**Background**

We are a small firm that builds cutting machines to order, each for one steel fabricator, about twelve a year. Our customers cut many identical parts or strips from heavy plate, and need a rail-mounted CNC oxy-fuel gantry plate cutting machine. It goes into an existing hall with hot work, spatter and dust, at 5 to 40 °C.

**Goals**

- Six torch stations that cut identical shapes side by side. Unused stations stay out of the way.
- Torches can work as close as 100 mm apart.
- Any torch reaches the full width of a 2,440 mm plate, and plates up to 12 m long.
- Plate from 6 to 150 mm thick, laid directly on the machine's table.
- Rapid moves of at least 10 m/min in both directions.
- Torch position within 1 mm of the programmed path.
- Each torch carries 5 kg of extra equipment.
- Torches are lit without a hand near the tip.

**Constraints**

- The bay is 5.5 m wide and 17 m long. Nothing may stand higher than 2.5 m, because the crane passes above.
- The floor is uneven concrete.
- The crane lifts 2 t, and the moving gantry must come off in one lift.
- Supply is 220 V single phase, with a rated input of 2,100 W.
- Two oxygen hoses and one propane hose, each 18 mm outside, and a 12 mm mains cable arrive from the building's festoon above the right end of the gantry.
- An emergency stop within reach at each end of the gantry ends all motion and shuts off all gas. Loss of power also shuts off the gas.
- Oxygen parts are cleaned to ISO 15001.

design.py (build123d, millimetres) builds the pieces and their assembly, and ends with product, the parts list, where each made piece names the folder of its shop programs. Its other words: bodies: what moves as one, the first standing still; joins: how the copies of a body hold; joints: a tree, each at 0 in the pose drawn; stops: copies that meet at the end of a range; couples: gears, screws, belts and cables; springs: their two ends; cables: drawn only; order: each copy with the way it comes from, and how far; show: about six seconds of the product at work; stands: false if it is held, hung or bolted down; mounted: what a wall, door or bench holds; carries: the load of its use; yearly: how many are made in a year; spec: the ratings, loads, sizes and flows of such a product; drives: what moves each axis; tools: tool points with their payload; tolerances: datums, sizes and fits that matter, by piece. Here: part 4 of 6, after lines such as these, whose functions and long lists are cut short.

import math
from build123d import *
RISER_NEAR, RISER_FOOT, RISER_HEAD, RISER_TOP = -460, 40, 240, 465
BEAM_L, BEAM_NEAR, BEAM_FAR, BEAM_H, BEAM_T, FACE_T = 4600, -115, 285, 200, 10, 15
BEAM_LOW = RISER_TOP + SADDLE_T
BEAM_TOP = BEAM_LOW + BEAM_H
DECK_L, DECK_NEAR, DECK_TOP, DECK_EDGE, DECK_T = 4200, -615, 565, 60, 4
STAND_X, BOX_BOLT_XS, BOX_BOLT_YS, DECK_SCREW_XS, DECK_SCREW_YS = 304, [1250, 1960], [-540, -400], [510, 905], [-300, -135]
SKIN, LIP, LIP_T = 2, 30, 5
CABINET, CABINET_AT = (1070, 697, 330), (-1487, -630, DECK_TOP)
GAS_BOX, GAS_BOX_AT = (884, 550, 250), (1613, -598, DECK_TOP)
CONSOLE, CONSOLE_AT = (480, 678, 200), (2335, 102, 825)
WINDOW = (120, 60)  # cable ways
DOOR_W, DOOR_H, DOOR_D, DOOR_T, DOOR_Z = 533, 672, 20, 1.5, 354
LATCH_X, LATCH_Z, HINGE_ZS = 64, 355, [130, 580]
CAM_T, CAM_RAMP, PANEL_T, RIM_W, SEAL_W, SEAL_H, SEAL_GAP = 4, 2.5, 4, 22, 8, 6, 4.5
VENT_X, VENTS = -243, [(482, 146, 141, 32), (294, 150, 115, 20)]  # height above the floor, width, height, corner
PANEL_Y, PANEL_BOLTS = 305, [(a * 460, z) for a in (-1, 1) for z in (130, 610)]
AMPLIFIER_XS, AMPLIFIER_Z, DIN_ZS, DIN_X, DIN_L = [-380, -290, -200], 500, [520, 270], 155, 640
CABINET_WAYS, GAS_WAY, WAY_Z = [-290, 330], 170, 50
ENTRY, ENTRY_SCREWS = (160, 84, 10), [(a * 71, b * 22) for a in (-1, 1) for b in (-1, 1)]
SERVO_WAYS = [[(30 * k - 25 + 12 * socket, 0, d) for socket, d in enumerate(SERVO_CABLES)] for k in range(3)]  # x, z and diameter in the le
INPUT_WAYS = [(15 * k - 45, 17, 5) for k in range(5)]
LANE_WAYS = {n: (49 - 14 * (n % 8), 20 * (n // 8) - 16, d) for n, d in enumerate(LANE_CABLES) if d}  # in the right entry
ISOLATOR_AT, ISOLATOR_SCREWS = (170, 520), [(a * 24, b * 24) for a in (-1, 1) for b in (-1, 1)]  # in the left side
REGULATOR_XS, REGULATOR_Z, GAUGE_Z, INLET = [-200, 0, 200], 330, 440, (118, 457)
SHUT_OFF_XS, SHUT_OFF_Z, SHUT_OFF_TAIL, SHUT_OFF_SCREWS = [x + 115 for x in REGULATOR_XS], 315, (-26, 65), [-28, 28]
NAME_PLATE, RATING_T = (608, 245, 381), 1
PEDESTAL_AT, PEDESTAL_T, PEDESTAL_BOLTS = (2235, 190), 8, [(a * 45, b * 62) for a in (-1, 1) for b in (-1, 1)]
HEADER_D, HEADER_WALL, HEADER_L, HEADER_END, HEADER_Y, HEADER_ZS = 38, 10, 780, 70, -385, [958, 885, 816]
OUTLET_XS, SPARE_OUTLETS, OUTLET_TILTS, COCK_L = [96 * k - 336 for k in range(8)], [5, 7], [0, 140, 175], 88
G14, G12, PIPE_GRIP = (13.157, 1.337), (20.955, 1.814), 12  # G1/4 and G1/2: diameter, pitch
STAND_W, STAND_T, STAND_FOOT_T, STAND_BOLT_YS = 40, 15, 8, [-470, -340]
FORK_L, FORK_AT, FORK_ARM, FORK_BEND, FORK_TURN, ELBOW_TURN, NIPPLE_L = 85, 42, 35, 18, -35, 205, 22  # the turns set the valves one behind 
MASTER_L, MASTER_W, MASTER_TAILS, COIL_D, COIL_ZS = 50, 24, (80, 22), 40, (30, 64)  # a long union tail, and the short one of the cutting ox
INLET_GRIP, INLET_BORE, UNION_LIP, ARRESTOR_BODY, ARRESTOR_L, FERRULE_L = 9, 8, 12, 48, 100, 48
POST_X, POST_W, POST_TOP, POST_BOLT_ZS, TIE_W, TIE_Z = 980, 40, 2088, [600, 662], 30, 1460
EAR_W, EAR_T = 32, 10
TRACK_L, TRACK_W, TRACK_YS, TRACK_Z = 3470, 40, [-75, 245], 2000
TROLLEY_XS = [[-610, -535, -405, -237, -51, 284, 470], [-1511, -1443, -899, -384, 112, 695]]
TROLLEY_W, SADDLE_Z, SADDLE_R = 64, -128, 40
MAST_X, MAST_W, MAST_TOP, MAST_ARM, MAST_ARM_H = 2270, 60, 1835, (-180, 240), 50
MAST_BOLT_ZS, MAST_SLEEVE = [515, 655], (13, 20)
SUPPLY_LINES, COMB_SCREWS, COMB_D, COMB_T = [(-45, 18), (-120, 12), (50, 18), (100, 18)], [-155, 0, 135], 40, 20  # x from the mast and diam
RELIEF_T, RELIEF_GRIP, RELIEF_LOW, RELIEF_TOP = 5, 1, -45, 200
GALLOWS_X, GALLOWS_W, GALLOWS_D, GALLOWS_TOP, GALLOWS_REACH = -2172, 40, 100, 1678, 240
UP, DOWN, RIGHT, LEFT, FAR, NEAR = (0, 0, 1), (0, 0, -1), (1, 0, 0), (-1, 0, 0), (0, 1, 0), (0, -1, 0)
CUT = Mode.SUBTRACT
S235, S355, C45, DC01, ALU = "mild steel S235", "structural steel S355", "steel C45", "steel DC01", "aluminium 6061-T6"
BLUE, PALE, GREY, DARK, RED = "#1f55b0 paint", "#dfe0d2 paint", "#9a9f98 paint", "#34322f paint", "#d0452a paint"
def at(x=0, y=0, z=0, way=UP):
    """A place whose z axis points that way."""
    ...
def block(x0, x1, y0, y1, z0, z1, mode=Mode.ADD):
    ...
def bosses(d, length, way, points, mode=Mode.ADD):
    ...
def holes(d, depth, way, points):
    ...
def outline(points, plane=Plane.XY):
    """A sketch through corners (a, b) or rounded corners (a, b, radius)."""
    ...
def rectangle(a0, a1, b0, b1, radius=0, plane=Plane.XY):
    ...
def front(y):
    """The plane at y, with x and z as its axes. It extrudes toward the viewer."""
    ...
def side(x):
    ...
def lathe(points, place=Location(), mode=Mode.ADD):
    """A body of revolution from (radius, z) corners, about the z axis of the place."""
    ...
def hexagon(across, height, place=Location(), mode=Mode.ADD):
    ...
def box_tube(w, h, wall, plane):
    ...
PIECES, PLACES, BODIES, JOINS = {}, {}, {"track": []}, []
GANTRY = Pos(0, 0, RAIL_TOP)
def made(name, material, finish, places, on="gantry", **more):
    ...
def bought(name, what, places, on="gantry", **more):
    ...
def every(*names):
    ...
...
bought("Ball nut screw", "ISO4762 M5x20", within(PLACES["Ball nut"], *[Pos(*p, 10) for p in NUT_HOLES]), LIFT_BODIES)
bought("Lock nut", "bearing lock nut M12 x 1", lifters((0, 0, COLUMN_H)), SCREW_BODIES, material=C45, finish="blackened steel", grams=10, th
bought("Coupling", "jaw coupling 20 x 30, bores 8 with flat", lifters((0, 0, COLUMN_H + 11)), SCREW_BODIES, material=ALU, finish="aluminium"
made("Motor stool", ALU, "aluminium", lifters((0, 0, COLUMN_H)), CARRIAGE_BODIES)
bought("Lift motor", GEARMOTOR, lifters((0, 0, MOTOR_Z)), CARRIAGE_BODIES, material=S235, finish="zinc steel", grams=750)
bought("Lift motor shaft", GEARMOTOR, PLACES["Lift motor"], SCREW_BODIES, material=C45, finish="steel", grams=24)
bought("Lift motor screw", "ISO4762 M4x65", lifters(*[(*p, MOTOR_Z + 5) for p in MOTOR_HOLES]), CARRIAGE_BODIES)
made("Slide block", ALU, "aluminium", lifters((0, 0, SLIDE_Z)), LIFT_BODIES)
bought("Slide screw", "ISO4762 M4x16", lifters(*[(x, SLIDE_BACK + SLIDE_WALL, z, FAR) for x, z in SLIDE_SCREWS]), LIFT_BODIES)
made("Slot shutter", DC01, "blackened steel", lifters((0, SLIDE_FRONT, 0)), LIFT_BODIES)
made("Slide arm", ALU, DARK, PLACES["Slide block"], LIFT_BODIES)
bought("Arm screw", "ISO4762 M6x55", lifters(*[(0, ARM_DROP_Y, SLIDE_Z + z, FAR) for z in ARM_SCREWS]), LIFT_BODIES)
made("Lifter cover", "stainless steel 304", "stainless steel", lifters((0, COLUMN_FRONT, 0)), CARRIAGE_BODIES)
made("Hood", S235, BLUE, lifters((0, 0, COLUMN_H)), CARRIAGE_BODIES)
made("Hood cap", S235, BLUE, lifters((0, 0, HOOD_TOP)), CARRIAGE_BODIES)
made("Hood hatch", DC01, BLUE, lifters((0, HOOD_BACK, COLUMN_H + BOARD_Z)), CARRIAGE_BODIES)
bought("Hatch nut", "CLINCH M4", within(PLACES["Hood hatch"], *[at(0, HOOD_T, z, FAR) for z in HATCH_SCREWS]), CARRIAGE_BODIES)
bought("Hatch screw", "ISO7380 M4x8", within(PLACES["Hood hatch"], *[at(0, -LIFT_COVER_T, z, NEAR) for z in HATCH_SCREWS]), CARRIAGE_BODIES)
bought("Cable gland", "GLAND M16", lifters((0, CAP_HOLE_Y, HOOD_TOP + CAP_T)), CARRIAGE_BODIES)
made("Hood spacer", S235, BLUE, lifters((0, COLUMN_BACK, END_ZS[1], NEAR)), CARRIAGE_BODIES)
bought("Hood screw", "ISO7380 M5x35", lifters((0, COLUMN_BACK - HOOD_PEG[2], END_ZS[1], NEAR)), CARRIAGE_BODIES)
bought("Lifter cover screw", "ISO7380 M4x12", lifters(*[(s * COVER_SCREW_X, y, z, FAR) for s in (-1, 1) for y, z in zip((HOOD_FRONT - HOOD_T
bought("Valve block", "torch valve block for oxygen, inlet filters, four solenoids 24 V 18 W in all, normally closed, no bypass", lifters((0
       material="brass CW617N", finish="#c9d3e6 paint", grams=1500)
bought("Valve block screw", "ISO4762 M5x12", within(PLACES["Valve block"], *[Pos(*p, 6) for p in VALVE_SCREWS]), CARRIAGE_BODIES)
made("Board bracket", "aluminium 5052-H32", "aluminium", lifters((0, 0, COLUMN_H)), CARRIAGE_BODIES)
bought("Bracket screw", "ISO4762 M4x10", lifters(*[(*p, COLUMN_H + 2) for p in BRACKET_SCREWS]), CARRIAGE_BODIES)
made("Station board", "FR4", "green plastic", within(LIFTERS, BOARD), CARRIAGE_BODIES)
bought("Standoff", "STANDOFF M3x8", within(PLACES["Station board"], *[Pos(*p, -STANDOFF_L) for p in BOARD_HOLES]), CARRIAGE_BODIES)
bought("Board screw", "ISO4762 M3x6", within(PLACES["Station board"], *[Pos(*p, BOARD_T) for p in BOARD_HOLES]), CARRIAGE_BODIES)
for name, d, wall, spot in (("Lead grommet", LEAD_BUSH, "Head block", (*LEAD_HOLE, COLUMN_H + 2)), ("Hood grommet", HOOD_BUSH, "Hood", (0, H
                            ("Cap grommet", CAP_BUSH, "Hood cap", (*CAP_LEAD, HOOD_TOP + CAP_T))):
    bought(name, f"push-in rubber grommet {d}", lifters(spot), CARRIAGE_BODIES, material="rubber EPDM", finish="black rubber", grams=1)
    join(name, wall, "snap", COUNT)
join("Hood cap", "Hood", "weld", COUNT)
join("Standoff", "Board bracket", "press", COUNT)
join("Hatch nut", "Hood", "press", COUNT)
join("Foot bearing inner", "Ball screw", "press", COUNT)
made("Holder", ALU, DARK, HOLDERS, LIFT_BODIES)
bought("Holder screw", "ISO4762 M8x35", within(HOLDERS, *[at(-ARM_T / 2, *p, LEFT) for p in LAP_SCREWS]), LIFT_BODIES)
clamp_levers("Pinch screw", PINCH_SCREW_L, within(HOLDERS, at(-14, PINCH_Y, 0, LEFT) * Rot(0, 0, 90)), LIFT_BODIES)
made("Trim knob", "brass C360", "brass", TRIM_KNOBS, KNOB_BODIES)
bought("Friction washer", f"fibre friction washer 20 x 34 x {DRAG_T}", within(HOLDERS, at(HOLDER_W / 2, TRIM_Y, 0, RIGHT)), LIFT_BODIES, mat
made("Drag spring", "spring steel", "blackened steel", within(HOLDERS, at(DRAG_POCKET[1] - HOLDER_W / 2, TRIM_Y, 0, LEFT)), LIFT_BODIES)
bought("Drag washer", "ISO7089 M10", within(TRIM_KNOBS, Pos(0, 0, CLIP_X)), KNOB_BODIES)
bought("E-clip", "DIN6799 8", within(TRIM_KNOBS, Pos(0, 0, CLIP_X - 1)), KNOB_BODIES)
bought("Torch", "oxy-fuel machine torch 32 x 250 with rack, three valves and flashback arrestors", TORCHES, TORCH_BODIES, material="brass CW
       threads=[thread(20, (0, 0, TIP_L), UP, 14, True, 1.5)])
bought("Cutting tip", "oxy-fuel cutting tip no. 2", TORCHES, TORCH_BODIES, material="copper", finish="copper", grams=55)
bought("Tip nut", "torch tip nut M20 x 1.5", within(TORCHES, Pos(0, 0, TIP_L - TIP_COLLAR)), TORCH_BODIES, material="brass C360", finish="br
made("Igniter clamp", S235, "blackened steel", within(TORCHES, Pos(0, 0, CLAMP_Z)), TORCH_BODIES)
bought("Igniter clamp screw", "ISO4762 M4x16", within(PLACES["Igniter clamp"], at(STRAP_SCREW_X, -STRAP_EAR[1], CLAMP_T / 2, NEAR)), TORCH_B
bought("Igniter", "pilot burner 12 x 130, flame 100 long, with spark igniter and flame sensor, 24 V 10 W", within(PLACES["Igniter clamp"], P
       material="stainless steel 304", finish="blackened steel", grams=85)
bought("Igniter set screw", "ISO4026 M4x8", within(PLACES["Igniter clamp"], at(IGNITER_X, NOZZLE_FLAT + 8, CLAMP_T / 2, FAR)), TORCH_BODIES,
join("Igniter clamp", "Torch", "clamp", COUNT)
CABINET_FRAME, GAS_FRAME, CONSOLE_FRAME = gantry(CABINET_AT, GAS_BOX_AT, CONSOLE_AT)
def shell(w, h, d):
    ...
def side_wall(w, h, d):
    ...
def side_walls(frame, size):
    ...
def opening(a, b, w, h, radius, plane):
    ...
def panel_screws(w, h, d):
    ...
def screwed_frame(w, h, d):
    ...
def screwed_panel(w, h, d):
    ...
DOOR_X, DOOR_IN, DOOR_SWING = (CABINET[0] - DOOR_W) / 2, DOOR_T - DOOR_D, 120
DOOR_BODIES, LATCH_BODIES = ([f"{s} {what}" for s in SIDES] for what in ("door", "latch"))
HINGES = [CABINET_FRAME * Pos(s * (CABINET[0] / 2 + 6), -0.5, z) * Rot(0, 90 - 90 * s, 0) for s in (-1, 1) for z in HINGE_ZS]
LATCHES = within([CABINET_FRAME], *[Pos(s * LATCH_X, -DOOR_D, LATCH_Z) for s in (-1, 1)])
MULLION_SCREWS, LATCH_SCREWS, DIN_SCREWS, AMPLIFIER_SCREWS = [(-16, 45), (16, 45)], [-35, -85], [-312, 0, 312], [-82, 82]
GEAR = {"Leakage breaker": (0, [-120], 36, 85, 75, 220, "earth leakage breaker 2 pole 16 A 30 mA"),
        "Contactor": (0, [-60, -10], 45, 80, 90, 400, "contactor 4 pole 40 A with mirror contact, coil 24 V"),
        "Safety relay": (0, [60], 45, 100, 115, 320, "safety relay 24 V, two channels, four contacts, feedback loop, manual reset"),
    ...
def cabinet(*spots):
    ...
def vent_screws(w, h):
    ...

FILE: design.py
def make_vent(w, h, r, depth, louvres, arcs=()):
    """A louvred grille with a filter housing behind it."""
    a, b = w / 2 - 15, h / 2 - 9
    with BuildPart() as part:
        extrude(rectangle(-w / 2, w / 2, -h / 2, h / 2, r, Plane.XZ), 9)
        extrude(rectangle(-a, a, -b, b, r - 10, Plane.XZ), -depth)
        holes(2 * min(a, b) - 6, depth, FAR, [(0, 0, 0)])
        for z in louvres:
            extrude(outline([(-9, z - 8), (-9, z + 3), (0, z + 8), (0, z - 3)], Plane.YZ), a - 5, both=True, mode=CUT)
        for angle in arcs:  # the rim of the fan's guard
            with BuildSketch(front(-9)):
                SlotArc(CenterArc((0, 0), a + 8, angle - 11, 22, mode=Mode.PRIVATE), 7)
            extrude(amount=-7, mode=CUT)
        holes(4, 8, NEAR, [(x, 0, z) for x, z in vent_screws(w, h)])
    return part.part


def make_hinge_leaf():
    with BuildPart() as part:
        block(-6, -3, 4, 20, -30, 30)
        with Locations(Rot(0, 0, DOOR_SWING)):
            block(-3, 2, -12, -4, -30, 30)
        holes(12.4, 30.2, UP, [(0, 0, -15.1)])
        for s in (-1, 1):
            bosses(11.6, 14.9, (0, 0, s), [(0, 0, s * 15.1)])
        holes(6, 60, UP, [(0, 0, -30)])
    return part.part


def make_hinge_knuckle():
    with BuildPart() as part:
        block(-6, -3, -15, -1, -15, 15)
        bosses(11.6, 30, UP, [(0, 0, -15)])
        holes(6.1, 30, UP, [(0, 0, -15)])
    return part.part


def make_latch_plate():
    with BuildPart() as part:
        extrude(rectangle(-13, 13, -97, 18, 6, Plane.XZ), 9)
        bosses(18, 15, NEAR, [(0, 0, LATCH_SCREWS[1])])  # lock barrel
        block(-1, 1, -15, -11, LATCH_SCREWS[1] - 4, LATCH_SCREWS[1] + 4, CUT)
        holes(10.1, 9, NEAR, [(0, 0, 0)])
        holes(4, 8, NEAR, [(0, 0, z) for z in LATCH_SCREWS])
    return part.part


def make_latch_handle():
    reach = DOOR_D + LIP_T
    with BuildPart() as part:
        extrude(rectangle(-8, 8, -72, 10, 6, front(-9.1)), 9)
        bosses(10, reach + 9.1, NEAR, [(0, reach, 0)])
        block(-3.5, 3.5, reach, reach + CAM_T - 0.2, -3.5, 3.5)
        holes(5, 14, NEAR, [(0, reach + CAM_T - 0.2, 0)])
    return part.part

def make_latch_cam():
    """Its ramps draw the door in against the seal."""
    tip = LATCH_X - LIP + 12
    with BuildPart() as part:
        edge = rectangle(-10, tip, -10, 10, 7, front(CAM_RAMP))
        extrude(edge, CAM_RAMP - CAM_T)
        extrude(edge, CAM_RAMP, taper=60)
        block(-3.6, 3.6, 0, CAM_T, -3.6, 3.6, CUT)
    return part.part


def make_panel_boss():
    return make_ring(8, 25, CABINET[2] - SKIN - PANEL_Y - PANEL_T)


def make_gear_panel():
    with BuildPart() as part:
        extrude(rectangle(-480, 480, 110, 630, 5, Plane.XZ), -PANEL_T)
        holes(9, PANEL_T, FAR, [(x, 0, z) for x, z in PANEL_BOLTS])
        holes(4, PANEL_T, FAR, [(DIN_X + x, 0, z) for x in DIN_SCREWS for z in DIN_ZS] + [(x, 0, AMPLIFIER_Z + z) for x in AMPLIFIER_XS for z in AMPLIFIER_SCREWS])
    return part.part


def make_top_hat_rail():
    half = [(0, 13.5), (-6.5, 13.5), (-6.5, 17.5), (-7.5, 17.5), (-7.5, 12.5), (-1, 12.5)]  # EN 60715, 35 x 7.5
    with BuildPart() as part:
        extrude(outline([*half, *[(y, -z) for y, z in half[::-1]]], Plane.YZ), DIN_L / 2, both=True)
        holes(4.5, 1, NEAR, [(x, 0, 0) for x in DIN_SCREWS])
    return part.part


def make_rail_gear(name):
    w, h, d = GEAR[name][2:5]
    half = [(-d, h / 4), (-0.7 * d, h / 4), (-0.7 * d, h / 2), (-4, h / 2), (-4, 16.8), (-6.5, 16.8), (-6.5, 17.5), (-7.5, 17.5)]
    with BuildPart() as part:
        extrude(outline([*half, *[(y, -z) for y, z in half[::-1]]], Plane.YZ), w / 2, both=True)
        ways = int(w // 11)
        holes(5, 4, FAR, [(11 * (k + 0.5 - ways / 2), -0.7 * d, s * 0.38 * h) for k in range(ways) for s in (-1, 1)])
    return part.part


def make_servo_drive():
    with BuildPart() as part:
        block(-25, 25, -3, 0, -90, 90)
        block(-25, 25, -140, 0, -75, 75)
        for z in (-50, 0, 50):  # keyed sockets
            block(-10, 10, -150, -140, z - 16, z + 16)
        for k in range(6):
            block(19, 25, -20 - 18 * k, -30 - 18 * k, -75, 75, CUT)
        holes(4.5, 3, NEAR, [(0, 0, z) for z in AMPLIFIER_SCREWS])
    return part.part


LATCH = "quarter-turn cabinet handle 115 with key lock"
made("Cabinet shell", DC01, PALE, [CABINET_FRAME])
made("Switch side", DC01, PALE, side_walls(CABINET_FRAME, CABINET)[:1])
made("Cabinet side", DC01, PALE, side_walls(CABINET_FRAME, CABINET)[1:])
bought("Main switch", "main switch 2 pole 32 A, side-wall mounting, with earth terminal and terminal cover", cabinet((-CABINET[0] / 2, *ISOLATOR_AT, LEFT)), material="PC-ABS V0", finish="light grey plastic", grams=240,
       threads=[thread(4, (*p, -SKIN), DOWN, 12) for p in ISOLATOR_SCREWS])
bought("Switch handle", "padlockable rotary handle 66 for main switch", PLACES["Main switch"], material="PC V0", finish="#c0281e plastic", grams=60)
bought("Main switch screw", "ISO7380 M4x16", within(PLACES["Main switch"], *[Pos(*p, 5) for p in ISOLATOR_SCREWS]))
ENTRIES = cabinet(*[(x, CABINET[2], WAY_Z) for x in CABINET_WAYS])
for name, count, place in zip(("Left cable entry", "Right cable entry"), (2 * len(SERVO_WAYS) + len(INPUT_WAYS), len(LANE_WAYS)), ENTRIES):
    bought(name, f"split cable gland plate IP54 with strain relief, {count} cables", [place], material="PA6 V0", finish="black plastic", grams=140)
bought("Entry nut", "CLINCH M4", within(ENTRIES, *[at(x, -SKIN, z, NEAR) for x, z in ENTRY_SCREWS]))
bought("Entry screw", "ISO7380 M4x16", within(ENTRIES, *[at(x, ENTRY[2], z, FAR) for x, z in ENTRY_SCREWS]))
made("Cabinet frame", S235, PALE, [CABINET_FRAME])
made("Mullion tab", S235, PALE, within([CABINET_FRAME], Pos(0, 0, 0), Pos(0, 0, CABINET[1]) * Rot(0, 180, 0)))
made("Mullion", S235, PALE, [CABINET_FRAME])
bought("Mullion screw", "ISO10642 M5x10", within(PLACES["Mullion tab"], *[at(x, 0, z, NEAR) for x, z in MULLION_SCREWS]))
made("Left door", DC01, PALE, cabinet((-DOOR_X, 0, DOOR_Z)), "left door")
made("Right door", DC01, PALE, cabinet((DOOR_X, 0, DOOR_Z)), "right door")
made("Door rim", DC01, PALE, PLACES["Left door"] + PLACES["Right door"], DOOR_BODIES)
bought("Hinge leaf", "weld-on hinge 60, frame half with 120 degree stop", HINGES, material=S235, finish=PALE, grams=50)
bought("Hinge knuckle", "weld-on hinge 60, door half", HINGES, DOOR_BODIES, material=S235, finish=PALE, grams=25)
bought("Hinge pin", "ISO2338 6x60", within(HINGES, Pos(0, 0, -30)))
for name, what, grams, (z, w, h, _) in zip(("Filter fan", "Outlet filter"), ("filter fan 24 V 6 W, M4 brass inserts", "outlet filter with louvres, M4 brass inserts"), (450, 160), VENTS):
    bought(name, what, cabinet((VENT_X, -DOOR_D, z)), "left door", material="ABS V0", finish="#3c3d38 plastic", grams=grams, threads=[thread(4, (a, 0, b), NEAR, 8) for a, b in vent_screws(w, h)])
bought("Vent screw", "ISO7380 M4x8", cabinet(*[(VENT_X + a, DOOR_IN, z + b, FAR) for z, w, h, _ in VENTS for a, b in vent_screws(w, h)]), "left door")
bought("Latch plate", LATCH, LATCHES, DOOR_BODIES, material="zinc", finish="black paint", grams=120, threads=[thread(4, (0, 0, z), NEAR, 8) for z in LATCH_SCREWS])
bought("Latch handle", LATCH, LATCHES, LATCH_BODIES, material="zinc", finish="dark grey paint", grams=80, threads=[thread(5, (0, DOOR_D + LIP_T + CAM_T - 0.2, 0), NEAR, 14)])
bought("Latch screw", "ISO7380 M4x8", within(LATCHES, *[at(0, DOOR_T, z, FAR) for z in LATCH_SCREWS]), DOOR_BODIES)
bought("Latch cam", "ramped cam for quarter-turn handle, 7 square", [latch * Pos(0, DOOR_D + LIP_T, 0) * Rot(0, turn, 0) for latch, turn in zip(LATCHES, (0, 180))], LATCH_BODIES,
       material=S235, finish="zinc steel", grams=26)
bought("Cam screw", "ISO7380 M5x10", within(PLACES["Latch cam"], at(0, CAM_T, 0, FAR)), LATCH_BODIES)
made("Panel boss", S235, PALE, cabinet(*[(x, PANEL_Y + PANEL_T, z, FAR) for x, z in PANEL_BOLTS]))
made("Gear panel", S235, "zinc steel", cabinet((0, PANEL_Y, 0)))
bought("Panel bolt", "ISO4762 M8x16", cabinet(*[(x, PANEL_Y, z, NEAR) for x, z in PANEL_BOLTS]))
EARTHED = [*DOOR_BODIES, *["gantry"] * 4]
TRUCK_STUD = (-100, RISER_NEAR, 442)
bought("Earth stud", "earth weld stud M6 x 12", cabinet((-440, DOOR_IN, 200, FAR), (440, DOOR_IN, 200, FAR), (430, 160, SKIN), (CABINET_WAYS[1] + LANE_WAYS[15][0], BEAM_NEAR - CABINET_AT[1], WAY_Z + LANE_WAYS[15][1], NEAR))
       + trucks((*TRUCK_STUD, NEAR)), EARTHED, material=S235, finish="copper", grams=4, threads=[thread(6, (0, 0, 12), DOWN, 11, True)])
bought("Earth nut", "ISO7040 M6", within(PLACES["Earth stud"], Pos(0, 0, 2)), EARTHED)
bought("Door seal", "self-adhesive hollow EPDM sponge D seal 8 x 6, 40 N/m at 25%", PLACES["Door rim"], DOOR_BODIES, material="foam", finish="black rubber", grams=22)
JOINS += [[stud, wall, "weld"] for stud, wall in zip(every("Earth stud"), every("Left door", "Right door", "Cabinet shell", "Rear web", "Riser face"))]
JOINS += [[rim, leaf, "weld"] for rim, leaf in zip(every("Door rim"), every("Left door", "Right door"))]
join("Door seal", "Door rim", "glue", 2)
bought("Top hat rail", "top-hat rail EN 60715 35 x 7.5", cabinet(*[(DIN_X, PANEL_Y, z) for z in DIN_ZS]), material=DC01, finish="zinc steel", grams=190)
bought("Servo drive", "servo drive 220 V 400 W on EtherCAT, 2.8 A, 8.4 A peak, safe torque off, brake output", cabinet(*[(x, PANEL_Y, AMPLIFIER_Z) for x in AMPLIFIER_XS]), material="PC-ABS V0", finish="dark grey plastic", grams=1000)
bought("Gear screw", "ISO7380 M4x8", within(PLACES["Top hat rail"], *[at(x, -1, 0, NEAR) for x in DIN_SCREWS]) + within(PLACES["Servo drive"], *[at(0, -3, z, NEAR) for z in AMPLIFIER_SCREWS]))
for name, (row, xs, *_, grams, what) in GEAR.items():
    bought(name, what + ", with rail clip", cabinet(*[(x, PANEL_Y, DIN_ZS[row]) for x in xs]), material="PC-ABS V0", finish="light grey plastic", grams=grams)
    JOINS += [[copy, f"Top hat rail-{row + 1}", "clamp"] for copy in every(name)]
join("Mullion tab", "Cabinet frame", "weld")
join("Panel boss", "Cabinet shell", "weld")
join("Entry nut", "Cabinet shell", "press")
JOINS += [["Switch side-1", other, "weld"] for other in every("Cabinet shell", "Cabinet frame")]
JOINS += [[leaf, wall, "weld"] for k, wall in enumerate(every("Switch side", "Cabinet side")) for leaf in share("Hinge leaf", k, 2)]
join("Hinge pin", "Hinge leaf", "press", len(HINGES))
JOINS += [[knuckle, leaf, "weld"] for k, leaf in enumerate(every("Left door", "Right door")) for knuckle in share("Hinge knuckle", k, 2)]


# ---- Gas box: the regulators and gauges look toward the operator

def make_gas_box_shell():
    with BuildPart() as part:
        shell(*GAS_BOX)
        holes(9, SKIN, UP, [(x - GAS_BOX_AT[0], y - GAS_BOX_AT[1], 0) for x in BOX_BOLT_XS for y in BOX_BOLT_YS])
        holes(22.5, SKIN, NEAR, [(x, GAS_BOX[2], z) for x in REGULATOR_XS for z in (REGULATOR_Z, GAUGE_Z)])
        holes(5.5, SKIN, NEAR, [(x, GAS_BOX[2], SHUT_OFF_Z + z) for x in SHUT_OFF_XS for z in SHUT_OFF_SCREWS])
    return part.part


def make_gas_box_side():
    with BuildPart() as part:
        side_wall(*GAS_BOX)
        opening(GAS_WAY, WAY_Z, *WINDOW, 12, Plane.YZ)
        holes(22.5, SKIN, RIGHT, [(-SKIN / 2, *INLET)])  # inlet on the right, vent on the left
    return part.part


def make_gas_box_frame():
    with BuildPart() as part:
        screwed_frame(*GAS_BOX)
    return part.part


def make_gas_box_panel():
    with BuildPart() as part:
        screwed_panel(*GAS_BOX)
    return part.part


def make_name_plate():
    w, h, _ = NAME_PLATE
    with BuildPart() as part:
        extrude(rectangle(-w / 2, w / 2, -h / 2, h / 2, 12, Plane.XZ), SKIN)
    return part.part


def make_regulator(outlets):
    with BuildPart() as part:
        lathe([(0, -65), (22, -65), (22, -35), (36, -33), (36, -20), (20, 0), (11, 0), (11, 14), (5, 14), (5, 24), (9.5, 24), (9.5, 55, 3), (0, 55)])
        for way, xs in ((NEAR, [0]), (FAR, outlets)):  # tails for hose of 10 bore
            bosses(12, 50, way, [(x, 0, -50) for x in xs])
            holes(9, 50, way, [(x, 0, -50) for x in xs])
        holes(10, 30, RIGHT, [(-15, 0, -50)])
    return part.part

def make_shut_off_valve():
    """The first valve in each supply, ahead of its regulator. A spring shuts it tight without power; nothing bypasses it."""
    y, reach = SHUT_OFF_TAIL
    with BuildPart() as part:
        block(-20, 20, -42, 0, -40, 40)
        lathe([(0, 42), (8, 42), (8, 48), (19, 48), (19, 88, 3), (0, 88)], at(way=NEAR))
        bosses(12, 2 * reach, UP, [(0, y, -reach)])
        holes(9, 2 * reach, UP, [(0, y, -reach)])
        holes(5, 12, NEAR, [(0, 0, z) for z in SHUT_OFF_SCREWS])
    return part.part


def make_gauge():
    with BuildPart() as part:
        lathe([(0, -25), (28, -25), (28, -28), (32, -28), (32, 0), (11, 0), (11, 14), (3, 14), (3, 26), (0, 26)])
    return part.part


def make_inlet_elbow():
    """Bulkhead elbow with a flashback arrestor and a hose tail."""
    with BuildPart() as part:
        lathe([(0, -75), (10, -75), (10, -8), (16, -8), (16, 0), (11, 0), (11, 14), (6, 14), (6, 36), (0, 36)])  # the inner tail is for hose of 10 bore too
        lathe([(0, 0), (8, 0), (8, 35), (14, 38), (14, 105), (6, 110), (6, 132), (0, 132)], at(0, 0, -64, LEFT))
        holes(6, 104, DOWN, [(0, 0, 36)])
        holes(5.5, 132, LEFT, [(0, 0, -64)])
    return part.part


def make_panel_nut():
    with BuildPart() as part:
        hexagon(28, 6)
        holes(22, 6, UP, [(0, 0, 0)])
    return part.part


NECK = [thread(22, (0, 0, 14), DOWN, 14, True, 1.5)]
BRASS = dict(material="brass CW617N", finish="brass")
made("Gas box shell", DC01, BLUE, [GAS_FRAME])
made("Gas box side", DC01, BLUE, side_walls(GAS_FRAME, GAS_BOX))
made("Gas box frame", S235, BLUE, [GAS_FRAME])
made("Gas box panel", DC01, BLUE, [GAS_FRAME])
made("Name plate", "aluminium 5052-H32", "#bfbdaa paint", [GAS_FRAME * Pos(0, -SKIN, NAME_PLATE[2])])
REGULATORS, FUEL_OUTLETS = within([GAS_FRAME], *[at(x, GAS_BOX[2] - SKIN, REGULATOR_Z, FAR) for x in REGULATOR_XS]), [-10, 10]
bought("Regulator", "oxygen pressure regulator 0 to 1 MPa, 100 m3/h, panel type", REGULATORS[:2], grams=900, threads=NECK, **BRASS)
bought("Fuel regulator", "propane pressure regulator 0 to 0.15 MPa, twin outlet, panel type", REGULATORS[2:], grams=900, threads=NECK, **BRASS)
SHUT_OFFS = within([GAS_FRAME], *[Pos(x, GAS_BOX[2] - SKIN, SHUT_OFF_Z) for x in SHUT_OFF_XS])
bought("Shut-off valve", "safety shut-off solenoid valve DN10, 16 bar, with strainer, encapsulated coil 24 V 12 W, normally closed, no bypass", SHUT_OFFS, grams=950,
       threads=[thread(5, (0, 0, z), NEAR, 12) for z in SHUT_OFF_SCREWS], **BRASS)
bought("Shut-off screw", "ISO7380 M5x10", within(SHUT_OFFS, *[at(0, SKIN, z, FAR) for z in SHUT_OFF_SCREWS]))
bought("Gauge", "pressure gauge 63, panel type", within([GAS_FRAME], *[at(x, GAS_BOX[2], GAUGE_Z, NEAR) for x in REGULATOR_XS]), material="stainless steel 304", finish="chrome", grams=150, threads=NECK)
bought("Inlet elbow", "bulkhead elbow with flashback arrestor, fuel gas", [GAS_FRAME * at(GAS_BOX[0] / 2, *INLET, LEFT)], grams=480, threads=NECK, **BRASS)
bought("Box bolt", "ISO4017 M8x20", gantry(*[(s * x, y, DECK_TOP + SKIN) for s in (-1, 1) for x in BOX_BOLT_XS for y in BOX_BOLT_YS]))
join("Name plate", "Gas box panel", "glue")


# ---- Console: screen, keys and stop button look toward the operator

SCREEN_Z, SCREEN, BUTTON_AT, SIDE_BOX_AT = 400, (370, 460), (-150, 90), (60, 482)
SCREEN_SCREWS, SIDE_BOX_SCREWS = [(a * (SCREEN[0] / 2 + 10), b * 180) for a in (-1, 1) for b in (-1, 1)], [-55, 55]
CONSOLE_WAY = (110, 110)
PEDESTAL = GANTRY * Pos(*PEDESTAL_AT, BEAM_TOP)
PEDESTAL_H = CONSOLE_AT[2] - BEAM_TOP


def make_pedestal():
    with BuildPart() as part:
        extrude(box_tube(70, 70, 4, Plane.XY), PEDESTAL_H - 2 * PEDESTAL_T)
    return part.part


def make_pedestal_plate():
    with BuildPart() as part:
        extrude(rectangle(-62, 80, -78, 78, 6), PEDESTAL_T)
        holes(9, PEDESTAL_T, UP, [(*p, 0) for p in (*PEDESTAL_BOLTS, (35, 0))])
    return part.part


def make_console_shell():
    with BuildPart() as part:
        shell(*CONSOLE)
        holes(9, SKIN, UP, [(PEDESTAL_AT[0] + x - CONSOLE_AT[0], PEDESTAL_AT[1] + y - CONSOLE_AT[1], 0) for x, y in PEDESTAL_BOLTS])
        opening(*CONSOLE_WAY, *WINDOW, 12, Plane.XY)
        opening(0, SCREEN_Z, *SCREEN, 3, front(CONSOLE[2]))
        holes(4.5, SKIN, NEAR, [(x, CONSOLE[2], SCREEN_Z + z) for x, z in SCREEN_SCREWS])
        holes(22.5, SKIN, NEAR, [(BUTTON_AT[0], CONSOLE[2], BUTTON_AT[1])])
    return part.part


def make_console_side():
    with BuildPart() as part:
        side_wall(*CONSOLE)
        holes(4.5, SKIN, RIGHT, [(-SKIN / 2, SIDE_BOX_AT[0], SIDE_BOX_AT[1] + z) for z in SIDE_BOX_SCREWS])
        holes(11, SKIN, RIGHT, [(-SKIN / 2, *SIDE_BOX_AT)])
    return part.part


def make_console_frame():
    with BuildPart() as part:
        screwed_frame(*CONSOLE)
    return part.part


def make_console_panel():
    with BuildPart() as part:
        screwed_panel(*CONSOLE)
        with BuildSketch(Plane.XZ):
            with Locations((0, 145)), GridLocations(36, 22, 3, 10):
                SlotOverall(26, 7)
        extrude(amount=SKIN, mode=CUT)
    return part.part


def make_rating_plate():
    with BuildPart() as part:
        extrude(rectangle(-96, 96, -72, 72, 4, Plane.XZ), RATING_T)
    return part.part


def make_controller():
    w, h = SCREEN[0] / 2, SCREEN[1] / 2
    with BuildPart() as part:
        extrude(rectangle(-w - 20, w + 20, -h - 12, h + 12, 8, Plane.XZ), -10)
        block(3 - w, w - 3, -70, 0, 3 - h, h - 3)
        block(-152, 152, 8, 10, -20, 208, CUT)
        with Locations((0, 10, -135)), Locations(Rot(90, 0, 0)), GridLocations(36, 36, 10, 4):
            Box(26, 26, 4)
        holes(4, 8, FAR, [(x, 0, z) for x, z in SCREEN_SCREWS])
    return part.part


def make_switch_box():
    with BuildPart() as part:
        extrude(rectangle(-45, 45, -81, 81, 6, Plane.YZ), -68)
        bosses(22, 20, LEFT, [(-68, 0, z) for z in (-45, 45)])
        holes(4, 8, LEFT, [(0, 0, z) for z in SIDE_BOX_SCREWS])
    return part.part


def make_stop_button():
    with BuildPart() as part:
        lathe([(0, -30), (20, -28, 4), (20, -18), (12, -16), (12, -6), (15, -6), (15, 0), (11, 0), (11, 14), (9.5, 14), (9.5, 34), (0, 34)])
    return part.part


def make_stop_box():
    with BuildPart() as part:
        extrude(rectangle(-25, 25, -50, 50, 6), 4)
        extrude(rectangle(-25, 25, -32, 32, 6), 44)
        block(-21, 21, -28, 28, 4, 36, CUT)
        holes(22, 8, DOWN, [(0, 0, 44)])
        holes(8, 5, NEAR, [(12, 32, 22)])
        holes(5.5, 4, UP, [(0, s * 42, 0) for s in (-1, 1)])
    return part.part


made("Pedestal", S235, BLUE, [PEDESTAL * Pos(35, 0, PEDESTAL_T)])
made("Pedestal plate", S235, BLUE, [PEDESTAL, PEDESTAL * Pos(0, 0, PEDESTAL_H - PEDESTAL_T)])
bought("Pedestal bolt", "ISO4017 M8x20", within([PEDESTAL], *[Pos(*p, z) for z in (PEDESTAL_T, PEDESTAL_H + SKIN) for p in PEDESTAL_BOLTS]))
bought("Pedestal nut", "ISO4032 M8", within([PEDESTAL], *[at(*p, PEDESTAL_H - PEDESTAL_T, DOWN) for p in PEDESTAL_BOLTS]))
made("Console shell", DC01, PALE, [CONSOLE_FRAME])
made("Console side", DC01, PALE, side_walls(CONSOLE_FRAME, CONSOLE))
made("Console frame", S235, PALE, [CONSOLE_FRAME])
made("Console panel", DC01, PALE, [CONSOLE_FRAME])
made("Rating plate", "aluminium 5052-H32", GREY, [CONSOLE_FRAME * Pos(0, -SKIN, 491)])
bought("Panel screw", "ISO7380 M5x8", [frame * at(x, -SKIN, z, NEAR) for frame, size in ((GAS_FRAME, GAS_BOX), (CONSOLE_FRAME, CONSOLE)) for x, z in panel_screws(*size)])
bought("Controller", "CNC cutting controller 12 V 40 W, 15 inch screen, keys and USB", [CONSOLE_FRAME * Pos(0, CONSOLE[2], SCREEN_Z)], material="PC-ABS V0", finish="dark grey plastic", grams=7000,
       threads=[thread(4, (x, 0, z), FAR, 8) for x, z in SCREEN_SCREWS])
bought("Switch box", "selector box 24 V: torch height and reset", [CONSOLE_FRAME * Pos(-CONSOLE[0] / 2, *SIDE_BOX_AT)], material="ABS V0", finish=PALE, grams=500,
       threads=[thread(4, (0, 0, z), LEFT, 8) for z in SIDE_BOX_SCREWS])
bought("Controller screw", "ISO7380 M4x8", within(PLACES["Controller"], *[at(x, -SKIN, z, NEAR) for x, z in SCREEN_SCREWS]))
bought("Switch box screw", "ISO7380 M4x8", within(PLACES["Switch box"], *[at(SKIN, 0, z, RIGHT) for z in SIDE_BOX_SCREWS]))
bought("Stop box", "push-button housing, one hole M22", within(PLACES["End shelf"], Pos(-52, 75, 8)), material="PC V0", finish="grey plastic", grams=90, threads=[thread(22, (0, 0, 44), DOWN, 8, False, 1.5)])
bought("Stop box screw", "ISO4762 M5x12", within(PLACES["Stop box"], Pos(0, -42, 4), Pos(0, 42, 4)))

bought("Stop button", "emergency stop button 22, two break contacts", [CONSOLE_FRAME * at(BUTTON_AT[0], CONSOLE[2], BUTTON_AT[1], NEAR), *within(PLACES["Stop box"], at(0, 0, 44, DOWN))],
       material="PC V0", finish="#c0281e plastic", grams=50, threads=NECK)
bought("Panel nut", "panel nut M22 x 1.5", within([*REGULATORS, *PLACES["Gauge"], *PLACES["Inlet elbow"], PLACES["Stop button"][0]], Pos(0, 0, SKIN)), grams=15,
       threads=[thread(22, (0, 0, 0), UP, 6, False, 1.5)], **BRASS)
bought("Grommet", "rubber grommet 120 x 60", [*[wall * at(0, GAS_WAY, WAY_Z, way) * Rot(0, 0, 90) for wall, way in zip(PLACES["Gas box side"], (LEFT, RIGHT))],
                                             CONSOLE_FRAME * at(*CONSOLE_WAY, SKIN / 2, DOWN)], material="rubber EPDM", finish="black rubber", grams=10)
JOINS += [[grommet, wall, "snap"] for grommet, wall in zip(every("Grommet"), every("Gas box side", "Console shell"))]
join("Pedestal plate", "Pedestal", "weld")
join("Rating plate", "Console panel", "glue")
for name in ("Cabinet", "Gas box", "Console"):
    for a, b in (("side", "shell"), ("frame", "shell"), ("frame", "side")):
        join(f"{name} {a}", f"{name} {b}", "weld")


# ======== Manifold: fuel on top, then preheat oxygen, then cutting oxygen

HEADER_AXES = gantry(*[(0, HEADER_Y, z) for z in HEADER_ZS])
HEADERS = [axis * Rot(tilt, 0, 0) for axis, tilt in zip(HEADER_AXES, OUTLET_TILTS)]
HEADER_NAMES = ["Fuel header", "Preheat header", "Cutting header"]
PORT_X, U_R, STAND_Y = HEADER_L / 2 + HEADER_END - PIPE_GRIP, HEADER_D / 2 + 3, HEADER_Y - HEADER_D / 2
FORK, OFFSET_ELBOW, NIPPLE = (axis * Pos(PORT_X, 0, 0) * Rot(turn, 0, 0) for axis, turn in zip(HEADER_AXES, (FORK_TURN, ELBOW_TURN, 0)))
UNIONS = [*(Pos((fitting * Pos(FORK_L, 0, s * FORK_ARM)).position) for fitting, s in ((FORK, 1), (FORK, -1), (OFFSET_ELBOW, 1))), NIPPLE * at(NIPPLE_L, way=NEAR)]
MASTERS = [union * Pos(MASTER_TAILS[union is UNIONS[-1]] + MASTER_L / 2, 0, 0) for union in UNIONS]


def pipe(start, way, male=False):
    return thread(G12[0], start, way, PIPE_GRIP + 2, male, G12[1])


def small_pipe(start, way, male=False):
    return thread(G14[0], start, way, INLET_GRIP + 2, male, G14[1])


def make_header():
    with BuildPart() as part:
        bosses(HEADER_D, HEADER_L, RIGHT, [(-HEADER_L / 2, 0, 0)])
        holes(HEADER_D - 2 * HEADER_WALL, HEADER_L, RIGHT, [(-HEADER_L / 2, 0, 0)])
        holes(G14[0], HEADER_D, UP, [(x, 0, 0) for x in OUTLET_XS])
    return part.part


def make_header_end():
    """Butt-welded right through, so that no crevice is left to hold oil or chips. The weld's groove is drawn filled"""
    r, tip = HEADER_D / 2, G12[0] / 2
    with BuildPart() as part:
        lathe([(6.5, 0), (r, 0), (r, 12), (tip, 42), (tip, HEADER_END - 1.5), (tip - 1.5, HEADER_END), (6.5, HEADER_END)])
    return part.part


def make_manifold_stand():
    low = DECK_TOP + STAND_FOOT_T
    with BuildPart() as part:
        block(-STAND_W / 2, STAND_W / 2, -STAND_T, 0, 0, HEADER_ZS[0] + U_R + 12 - low)
        holes(6.6, STAND_T, NEAR, [(0, 0, z + s * U_R - low) for z in HEADER_ZS for s in (-1, 1)])
    return part.part


def make_stand_foot():
    with BuildPart() as part:
        extrude(rectangle(-30, 30, STAND_BOLT_YS[0] - 16 - STAND_Y, STAND_BOLT_YS[1] + 16 - STAND_Y, 5), STAND_FOOT_T)
        holes(9, STAND_FOOT_T, UP, [(0, y - STAND_Y, 0) for y in STAND_BOLT_YS])
    return part.part


def make_u_bolt():
    with BuildPart() as part:
        with BuildSketch(Plane.XZ):
            with Locations((0, U_R)):
                Circle(3)
        revolve(axis=Axis((0, 0, 0), LEFT), revolution_arc=180)
        bosses(6, 44, NEAR, [(0, 0, s * U_R) for s in (-1, 1)])
    return part.part


def make_outlet_cock(shut=False):
    with BuildPart() as part:
        bosses(G14[0], 12, DOWN, [(0, 0, 2)])
        hexagon(17, 34, Pos(0, 0, 2))
        lathe([(0, 36), (7, 36), (7, COCK_L - 25), (0, COCK_L - 25)])
        hose_tail(at(0, 0, COCK_L - 25))
        bosses(7, 7, NEAR, [(0, -8, 18)])
        holes(4, COCK_L + 10, UP, [(0, 0, -10)])
        with Locations(Pos(0, 0, 18) * Rot(0, 90 * shut, 0)):
            block(-4, 4, -18, -15, -6, 26)
        if shut:
            bosses(10, 8, UP, [(0, 0, 14)])
    return part.part


def make_pipe_cap():
    with BuildPart() as part:
        hexagon(26, 20)
        holes(G12[0], PIPE_GRIP + 3, UP, [(0, 0, 0)])
    return part.part


def make_purge_valve():
    with BuildPart() as part:
        hexagon(28, 75, at(way=LEFT))
        lathe([(0, -95), (5, -95), (5, -70), (11, -68), (11, 20), (4, 22), (4, 34), (0, 34)], Pos(-58, 0, 0))
        bosses(40, 22, FAR, [(-58, -11, 48)])
        lathe([(0, 70), (5, 70), (5, 92), (24, 92), (24, 102, 3), (0, 102)], at(way=LEFT))
        holes(G12[0], PIPE_GRIP + 3, LEFT, [(0, 0, 0)])
    return part.part


def header_socket():
    """The G1/2 socket that screws onto a header's end."""
    hexagon(25, NIPPLE_L - 3, at(way=RIGHT))
    holes(G12[0], PIPE_GRIP + 3, RIGHT, [(0, 0, 0)])


def make_inlet_branch(hands):
    """A socket with a bent arm to either side, or to one. Each arm ends in a flat-faced G1/4."""
    with BuildPart() as part:
        header_socket()
        for stem, d, mode in ((17, G14[0], Mode.ADD), (11, INLET_BORE, CUT)):
            start = NIPPLE_L - 3 if mode == Mode.ADD else 0
            bosses(stem, FORK_AT + stem / 2 - start, RIGHT, [(start, 0, 0)], mode)
            for s in hands:
                with BuildLine(Plane.XZ) as path:
                    FilletPolyline((FORK_AT, 0), (FORK_AT, s * FORK_ARM), (FORK_L + INLET_GRIP, s * FORK_ARM), radius=FORK_BEND)
                with BuildSketch(Plane((FORK_AT, 0, 0))) as section:
                    Circle(d / 2)
                sweep(section.sketch, path.line, mode=mode)
    return part.part


def make_reducing_nipple():
    with BuildPart() as part:
        bosses(G14[0], NIPPLE_L + INLET_GRIP, RIGHT, [(0, 0, 0)])
        header_socket()
        holes(INLET_BORE, NIPPLE_L + INLET_GRIP, RIGHT, [(0, 0, 0)])
    return part.part


def make_master_valve(tail):
    """A solenoid valve whose needle bypass sets the low flame or the soft pierce. Its outlet is a flat-faced union, so it goes on without being turned."""
    a, b, (low, high) = MASTER_L / 2, MASTER_W / 2, COIL_ZS
    face, lip, end = INLET_GRIP - tail - a, UNION_LIP - tail - a, a + 4 + INLET_GRIP
    with BuildPart() as part:
        extrude(rectangle(-a, a, -b, b + 4, 4, Plane.XZ), b, both=True)
        lathe([(0, face), (5.7, face), (5.7, lip), (5, lip), (5, 0), (G14[0] / 2, 0), (G14[0] / 2, end), (0, end)], at(way=RIGHT))
        lathe([(0, 0), (9, 0), (9, low), (6, low), (6, high), (8, high), (8, high + 4, 2), (0, high + 4)])  # core tube and cap nut
        bosses(8, b + 6, DOWN, [(a / 2, 0, 0)])  # the bypass needle
        holes(INLET_BORE, end - face, RIGHT, [(face, 0, 0)])
    return part.part


def make_master_coil():
    r, (low, high) = COIL_D / 2, COIL_ZS
    with BuildPart() as part:
        lathe([(6.1, low), (r, low, 5), (r, high, 2), (6.1, high)])
    return part.part


def make_union_nut():
    with BuildPart() as part:
        hexagon(17, UNION_LIP + 5)
        holes(G14[0], UNION_LIP, UP, [(0, 0, 0)])
        holes(10.2, UNION_LIP + 5, UP, [(0, 0, 0)])
    return part.part


def make_arrestor():
    with BuildPart() as part:
        hexagon(19, 16)
        lathe([(0, 16), (9, 16), (9, ARRESTOR_BODY - 3), (6, ARRESTOR_BODY), (6, ARRESTOR_L), (0, ARRESTOR_L)])
        holes(G14[0], INLET_GRIP + 3, UP, [(0, 0, 0)])
        holes(INLET_BORE, ARRESTOR_L, UP, [(0, 0, 0)])
    return part.part


def make_hose_ferrule():
    with BuildPart() as part:
        lathe([(6, 0), (10, 0, 2), (10, FERRULE_L), (9, FERRULE_L), (9, 4), (6, 4)])
    return part.part


for name, finish, place in zip(HEADER_NAMES, (RED, "#1c3468 paint", DARK), HEADERS):
    made(name, S235, finish, [place], folder="header")
    made(name + " end", S235, finish, within([place], at(-HEADER_L / 2, way=LEFT), at(HEADER_L / 2, way=RIGHT)), folder="header_end", threads=[pipe((0, 0, HEADER_END), DOWN, True)])
    join(name + " end", name, "weld")  # TIG; then deburred, pickled and phosphated inside, tested at 25 bar and cleaned for oxygen to ISO 15001
made("Manifold stand", S235, BLUE, gantry(*[(s * STAND_X, STAND_Y, DECK_TOP + STAND_FOOT_T) for s in (-1, 1)]))
made("Stand foot", S235, BLUE, within(PLACES["Manifold stand"], Pos(0, 0, -STAND_FOOT_T)))
bought("Stand screw", "ISO4762 M8x25", gantry(*[(s * STAND_X, y, DECK_TOP + STAND_FOOT_T) for s in (-1, 1) for y in STAND_BOLT_YS]))
bought("U-bolt", "U-bolt pipe clip M6 for 38 pipe", within(HEADER_AXES, Pos(-STAND_X, 0, 0), Pos(STAND_X, 0, 0)), material=S235, finish="zinc steel", grams=35,
       threads=[thread(6, (0, -44, s * U_R), FAR, 22, True) for s in (-1, 1)])
bought("U-bolt nut", "ISO4032 M6", within(PLACES["U-bolt"], *[at(0, -HEADER_D / 2 - STAND_T, s * U_R, NEAR) for s in (-1, 1)]))
for name, spare in (("Outlet cock", False), ("Spare cock", True)):
    bought(name, "ball cock G1/4 with check valve and hose tail", within(HEADERS, *[Pos(x, 0, HEADER_D / 2) for k, x in enumerate(OUTLET_XS) if (k in SPARE_OUTLETS) == spare]),
           grams=95, threads=[thread(G14[0], (0, 0, -10), UP, 12, True, G14[1])], **BRASS)
bought("Pipe cap", "pipe cap G1/2", within(HEADER_AXES[::2], at(-PORT_X, way=LEFT)), grams=50, threads=[pipe((0, 0, 0), UP)], **BRASS)
bought("Purge valve", "angle valve G1/2 with gauge and hose tail", [HEADER_AXES[1] * Pos(-PORT_X, 0, 0)], grams=600, threads=[pipe((0, 0, 0), LEFT)], **BRASS)
for name, what, place, hands in (("Twin fork", "twin inlet fitting", FORK, (-1, 1)), ("Offset elbow", "offset elbow", OFFSET_ELBOW, (1,))):
    bought(name, what + " G1/2 to G1/4", [place], grams=75 + 50 * len(hands),
           threads=[pipe((0, 0, 0), RIGHT), *[small_pipe((FORK_L + INLET_GRIP, 0, s * FORK_ARM), LEFT, True) for s in hands]], **BRASS)
bought("Reducing nipple", "reducing nipple G1/2 to G1/4", [NIPPLE], grams=50, threads=[pipe((0, 0, 0), RIGHT), small_pipe((NIPPLE_L + INLET_GRIP, 0, 0), LEFT, True)], **BRASS)
MASTER = "solenoid gas valve G1/4, DN8, with union nut, 24 V 10 W, normally closed, with needle bypass"
for name, places in (("Master valve", MASTERS[:-1]), ("Cutting valve", MASTERS[-1:])):
    bought(name, MASTER, places, grams=300, threads=[small_pipe((MASTER_L / 2 + 4 + INLET_GRIP, 0, 0), LEFT, True)], **BRASS)
bought("Master coil", MASTER, MASTERS, material="PBT-GF30 V0", finish="black plastic", grams=130)
bought("Union nut", MASTER, within(UNIONS, at(way=RIGHT)), grams=18, threads=[small_pipe((0, 0, 0), UP)], **BRASS)
bought("Arrestor", "flashback arrestor G1/4 with hose tail", within(MASTERS, at(MASTER_L / 2 + 4, way=RIGHT)), grams=105, threads=[small_pipe((0, 0, 0), UP)], **BRASS)
bought("Hose ferrule", "crimp ferrule for hose of 18", within(PLACES["Arrestor"], Pos(0, 0, ARRESTOR_L - FERRULE_L)), material="stainless steel 304", finish="stainless steel", grams=27)
join("Hose ferrule", "Arrestor", "crimp", len(MASTERS))
join("Stand foot", "Manifold stand", "weld", 2)
JOINS += [[clip, header, "clamp"] for k, header in enumerate(every(*HEADER_NAMES)) for clip in share("U-bolt", k, len(HEADERS))]


# ======== Festoon and masts

POST_WALL, ARM_Z = 3, POST_TOP - POST_W / 2
TRACKS = gantry(*[(0, y, TRACK_Z) for y in TRACK_YS])
TROLLEY_BODIES = [f"trolley {k + 1}" for k in range(sum(map(len, TROLLEY_XS)))]
TRACK_BRACKETS = within(TRACKS, Pos(-POST_X, 0, 0), Pos(POST_X, 0, 0))


def upright(w, d, foot, top):
    """A tube that stands against the beam's rear web."""
    extrude(box_tube(w, d, POST_WALL, Plane((0, -d / 2, foot - DECK_TOP))), top - foot)


def make_festoon_post():
    with BuildPart() as part:
        upright(POST_W, POST_W, DECK_TOP, POST_TOP)
    return part.part


def make_post_ear():
    with BuildPart() as part:
        extrude(rectangle(-EAR_W / 2, EAR_W / 2, POST_BOLT_ZS[0] - 16 - DECK_TOP, POST_BOLT_ZS[1] + 16 - DECK_TOP, plane=Plane.XZ), EAR_T)
        holes(11, EAR_T, NEAR, [(0, 0, z - DECK_TOP) for z in POST_BOLT_ZS])
    return part.part


def make_festoon_arm():
    with BuildPart() as part:
        extrude(box_tube(POST_W, POST_W, POST_WALL, Plane.XZ), BEAM_NEAR - TRACK_YS[1] - 35)
        holes(9, POST_WALL, UP, [(0, y - BEAM_NEAR, -POST_W / 2) for y in TRACK_YS])
        holes(15, POST_WALL, DOWN, [(0, y - BEAM_NEAR, POST_W / 2) for y in TRACK_YS])
    return part.part


def make_festoon_tie():
    with BuildPart() as part:
        extrude(box_tube(TIE_W, TIE_W, 2, Plane.YZ), POST_X - POST_W / 2, both=True)
        holes(4.5, 2, UP, [(0, 0, -TIE_W / 2)])  # vent
    return part.part


def make_festoon_track():
    a = TRACK_W / 2
    with BuildPart() as part:
        extrude(box_tube(TRACK_W, TRACK_W, 2, Plane.YZ), TRACK_L / 2, both=True)
        block(-TRACK_L / 2, TRACK_L / 2, -5, 5, -a, 0, CUT)
        holes(5.5, TRACK_W, FAR, [(s * (TRACK_L / 2 - 10), -a, 0) for s in (-1, 1)])
    return part.part


def make_track_bracket():
    a, top = TRACK_W / 2, POST_TOP - POST_W - TRACK_Z
    with BuildPart() as part:
        extrude(rectangle(-a - 3, a + 3, -a - 3, a + 3, 7, Plane.YZ), 18, both=True)
        block(-18, 18, -12, 12, a, top)
        extrude(rectangle(-a, a, -a, a, 4, Plane.YZ), 18, both=True, mode=CUT)
        block(-18, 18, -10, 10, -a - 3, 0, CUT)
        holes(8, 18, DOWN, [(0, 0, top)])
    return part.part


def make_track_plug():
    a = TRACK_W / 2
    with BuildPart() as part:
        extrude(rectangle(2 - a, a - 2, 2 - a, a - 2, 2), -20)
        extrude(rectangle(-a, a, -a, a, 4), 3)
        holes(5.5, TRACK_W, FAR, [(0, -a, -10)])
    return part.part


def make_trolley():
    """Its wheels are drawn in one with the plate"""
    half, a = TROLLEY_W / 2, TRACK_W / 2
    with BuildPart() as part:
        bosses(2 * SADDLE_R, 34, FAR, [(0, -1.5, SADDLE_Z - SADDLE_R)])
        holes(2 * SADDLE_R - 6, 34, FAR, [(0, -1.5, SADDLE_Z - SADDLE_R)])
        block(-half, half, -1.5, 32.5, SADDLE_Z - 22, SADDLE_Z, Mode.INTERSECT)
        block(-6, 6, 30.5, 32.5, SADDLE_Z - 2, SADDLE_Z + 40)
        edge = [(half, a - 2.1), (half, -a - 34), (6, -a - 44), (6, SADDLE_Z - 2)]
        extrude(outline([*edge, *[(-x, z) for x, z in edge[::-1]]], Plane.XZ), 1.5, both=True)
        for s in (-1, 1):
            bosses(8, 6, (0, s, 0), [(e * 16, 0, -3) for e in (-1, 1)])
            bosses(30, 10, (0, s, 0), [(e * 16, s * 5.9, -3) for e in (-1, 1)])
        block(-half, half, -4.9, 4.9, -a - 2, 4 - a)
    return part.part


def make_supply_mast():
    """It bears on the beam's whole height. Its bolts pass through sleeves that are welded into both walls."""
    with BuildPart() as part:
        upright(MAST_W, MAST_W, BEAM_LOW, MAST_TOP)
        holes(MAST_SLEEVE[1], MAST_W, NEAR, [(0, 0, z - DECK_TOP) for z in MAST_BOLT_ZS])
    return part.part


def make_mast_sleeve():
    return make_ring(*MAST_SLEEVE, MAST_W)


def make_bend_relief(d):
    """A tapered rubber sleeve: it lines the comb, grips the line, and spreads its bend as the gantry turns back. Its collars lie above and below the mast's arm."""
    r, neck, half = (d - RELIEF_GRIP) / 2, d / 2 + RELIEF_T, MAST_ARM_H / 2
    with BuildPart() as part:
        lathe([(r, RELIEF_LOW), (r + 2, RELIEF_LOW), (neck + 8, -half - 6), (neck + 8, -half), (neck, -half), (neck, half), (neck + 8, half), (neck + 8, half + 6), (neck, half + 15),
               (r + 1.5, RELIEF_TOP), (r, RELIEF_TOP)])
    return part.part


def make_mast_arm():
    with BuildPart() as part:
        extrude(box_tube(MAST_W, MAST_ARM_H, POST_WALL, side(MAST_ARM[0])), MAST_ARM[1] - MAST_ARM[0])
        holes(9, POST_WALL, FAR, [(x, -MAST_W / 2, 0) for x in COMB_SCREWS])
        holes(15, POST_WALL, NEAR, [(x, MAST_W / 2, 0) for x in COMB_SCREWS])
    return part.part


def make_hose_comb():
    """Shuts the sleeves of the supply lines in against the mast's arm, so that their pull stays off the fittings."""
    left, right = COMB_SCREWS[0] - 15, COMB_SCREWS[-1] + 15
    sleeves = sorted((x, d + 2 * RELIEF_T) for x, d in SUPPLY_LINES)
    notches = [c for x, d in sleeves for c in ((x - d / 2, 0), (x - d / 2, -d, d / 2 - 1), (x + d / 2, -d, d / 2 - 1), (x + d / 2, 0))]
    with BuildPart() as part:
        extrude(outline([(left, 0), *notches, (right, 0), (right, -COMB_D, 5), (left, -COMB_D, 5)]), COMB_T / 2, both=True)
        holes(8, 22, NEAR, [(x, 0, 0) for x in COMB_SCREWS])
    return part.part


def make_cable_tie():
    a = GALLOWS_W / 2
    with BuildPart() as part:
        extrude(rectangle(-a - 0.4, a + 8.4, -40.4, 40.4, 6.4, Plane.XZ), 4, both=True)
        extrude(rectangle(-a, a + 8, -40, 40, 6, Plane.XZ), 4, both=True, mode=CUT)
    return part.part


def make_cable_gallows():
    with BuildPart() as part:
        upright(GALLOWS_W, GALLOWS_D, DECK_TOP, GALLOWS_TOP)
        holes(11, POST_WALL, NEAR, [(0, 0, z - DECK_TOP) for z in POST_BOLT_ZS])
        holes(18, POST_WALL, FAR, [(0, -GALLOWS_D, z - DECK_TOP) for z in POST_BOLT_ZS])  # for the driver
    return part.part


def make_gallows_arm():
    with BuildPart() as part:
        extrude(box_tube(GALLOWS_W, 80, POST_WALL, Plane.XZ), -GALLOWS_REACH)
    return part.part


made("Festoon post", S235, BLUE, gantry(*[(s * POST_X, BEAM_NEAR, DECK_TOP) for s in (-1, 1)]))
made("Post ear", S235, BLUE, gantry(*[(x, BEAM_NEAR, DECK_TOP) for x in EAR_XS]))
made("Festoon arm", S235, BLUE, gantry(*[(s * POST_X, BEAM_NEAR, ARM_Z) for s in (-1, 1)]))
made("Festoon tie", S235, BLUE, gantry((0, BEAM_NEAR - POST_W / 2, TIE_Z)))
bought("Festoon track", "festoon C-rail 40 x 40, galvanised", TRACKS, material="galvanised steel DX51D", finish="#d9dbd8 paint", grams=7400)
bought("Track bracket", "C-rail support clip 40, M8", TRACK_BRACKETS, material=S235, finish="zinc steel", grams=200, threads=[thread(8, (0, 0, POST_TOP - POST_W - TRACK_Z), DOWN, 18)])
bought("Track screw", "ISO4762 M8x16", within(TRACK_BRACKETS, Pos(0, 0, POST_TOP - POST_W + POST_WALL - TRACK_Z)))
bought("Track plug", "C-rail end stop plug 40", within(TRACKS, at(-TRACK_L / 2, way=LEFT), at(TRACK_L / 2, way=RIGHT)), material="PA6", finish="light grey plastic", grams=25)
bought("Plug bolt", "ISO4762 M5x50", within(PLACES["Track plug"], at(0, -TRACK_W / 2, -10, NEAR)))
bought("Plug nut", "ISO7040 M5", within(PLACES["Track plug"], at(0, TRACK_W / 2, -10, FAR)))
bought("Trolley", "festoon hose trolley for C-rail 40, ball-bearing wheels", [track * Pos(x, 0, 0) * Rot(0, 0, 180 * k) for track, xs in zip(TRACKS, TROLLEY_XS) for k, x in enumerate(xs)],
       TROLLEY_BODIES, material=S235, finish="zinc steel", grams=400)
made("Supply mast", S235, BLUE, gantry((MAST_X, BEAM_NEAR, DECK_TOP)))
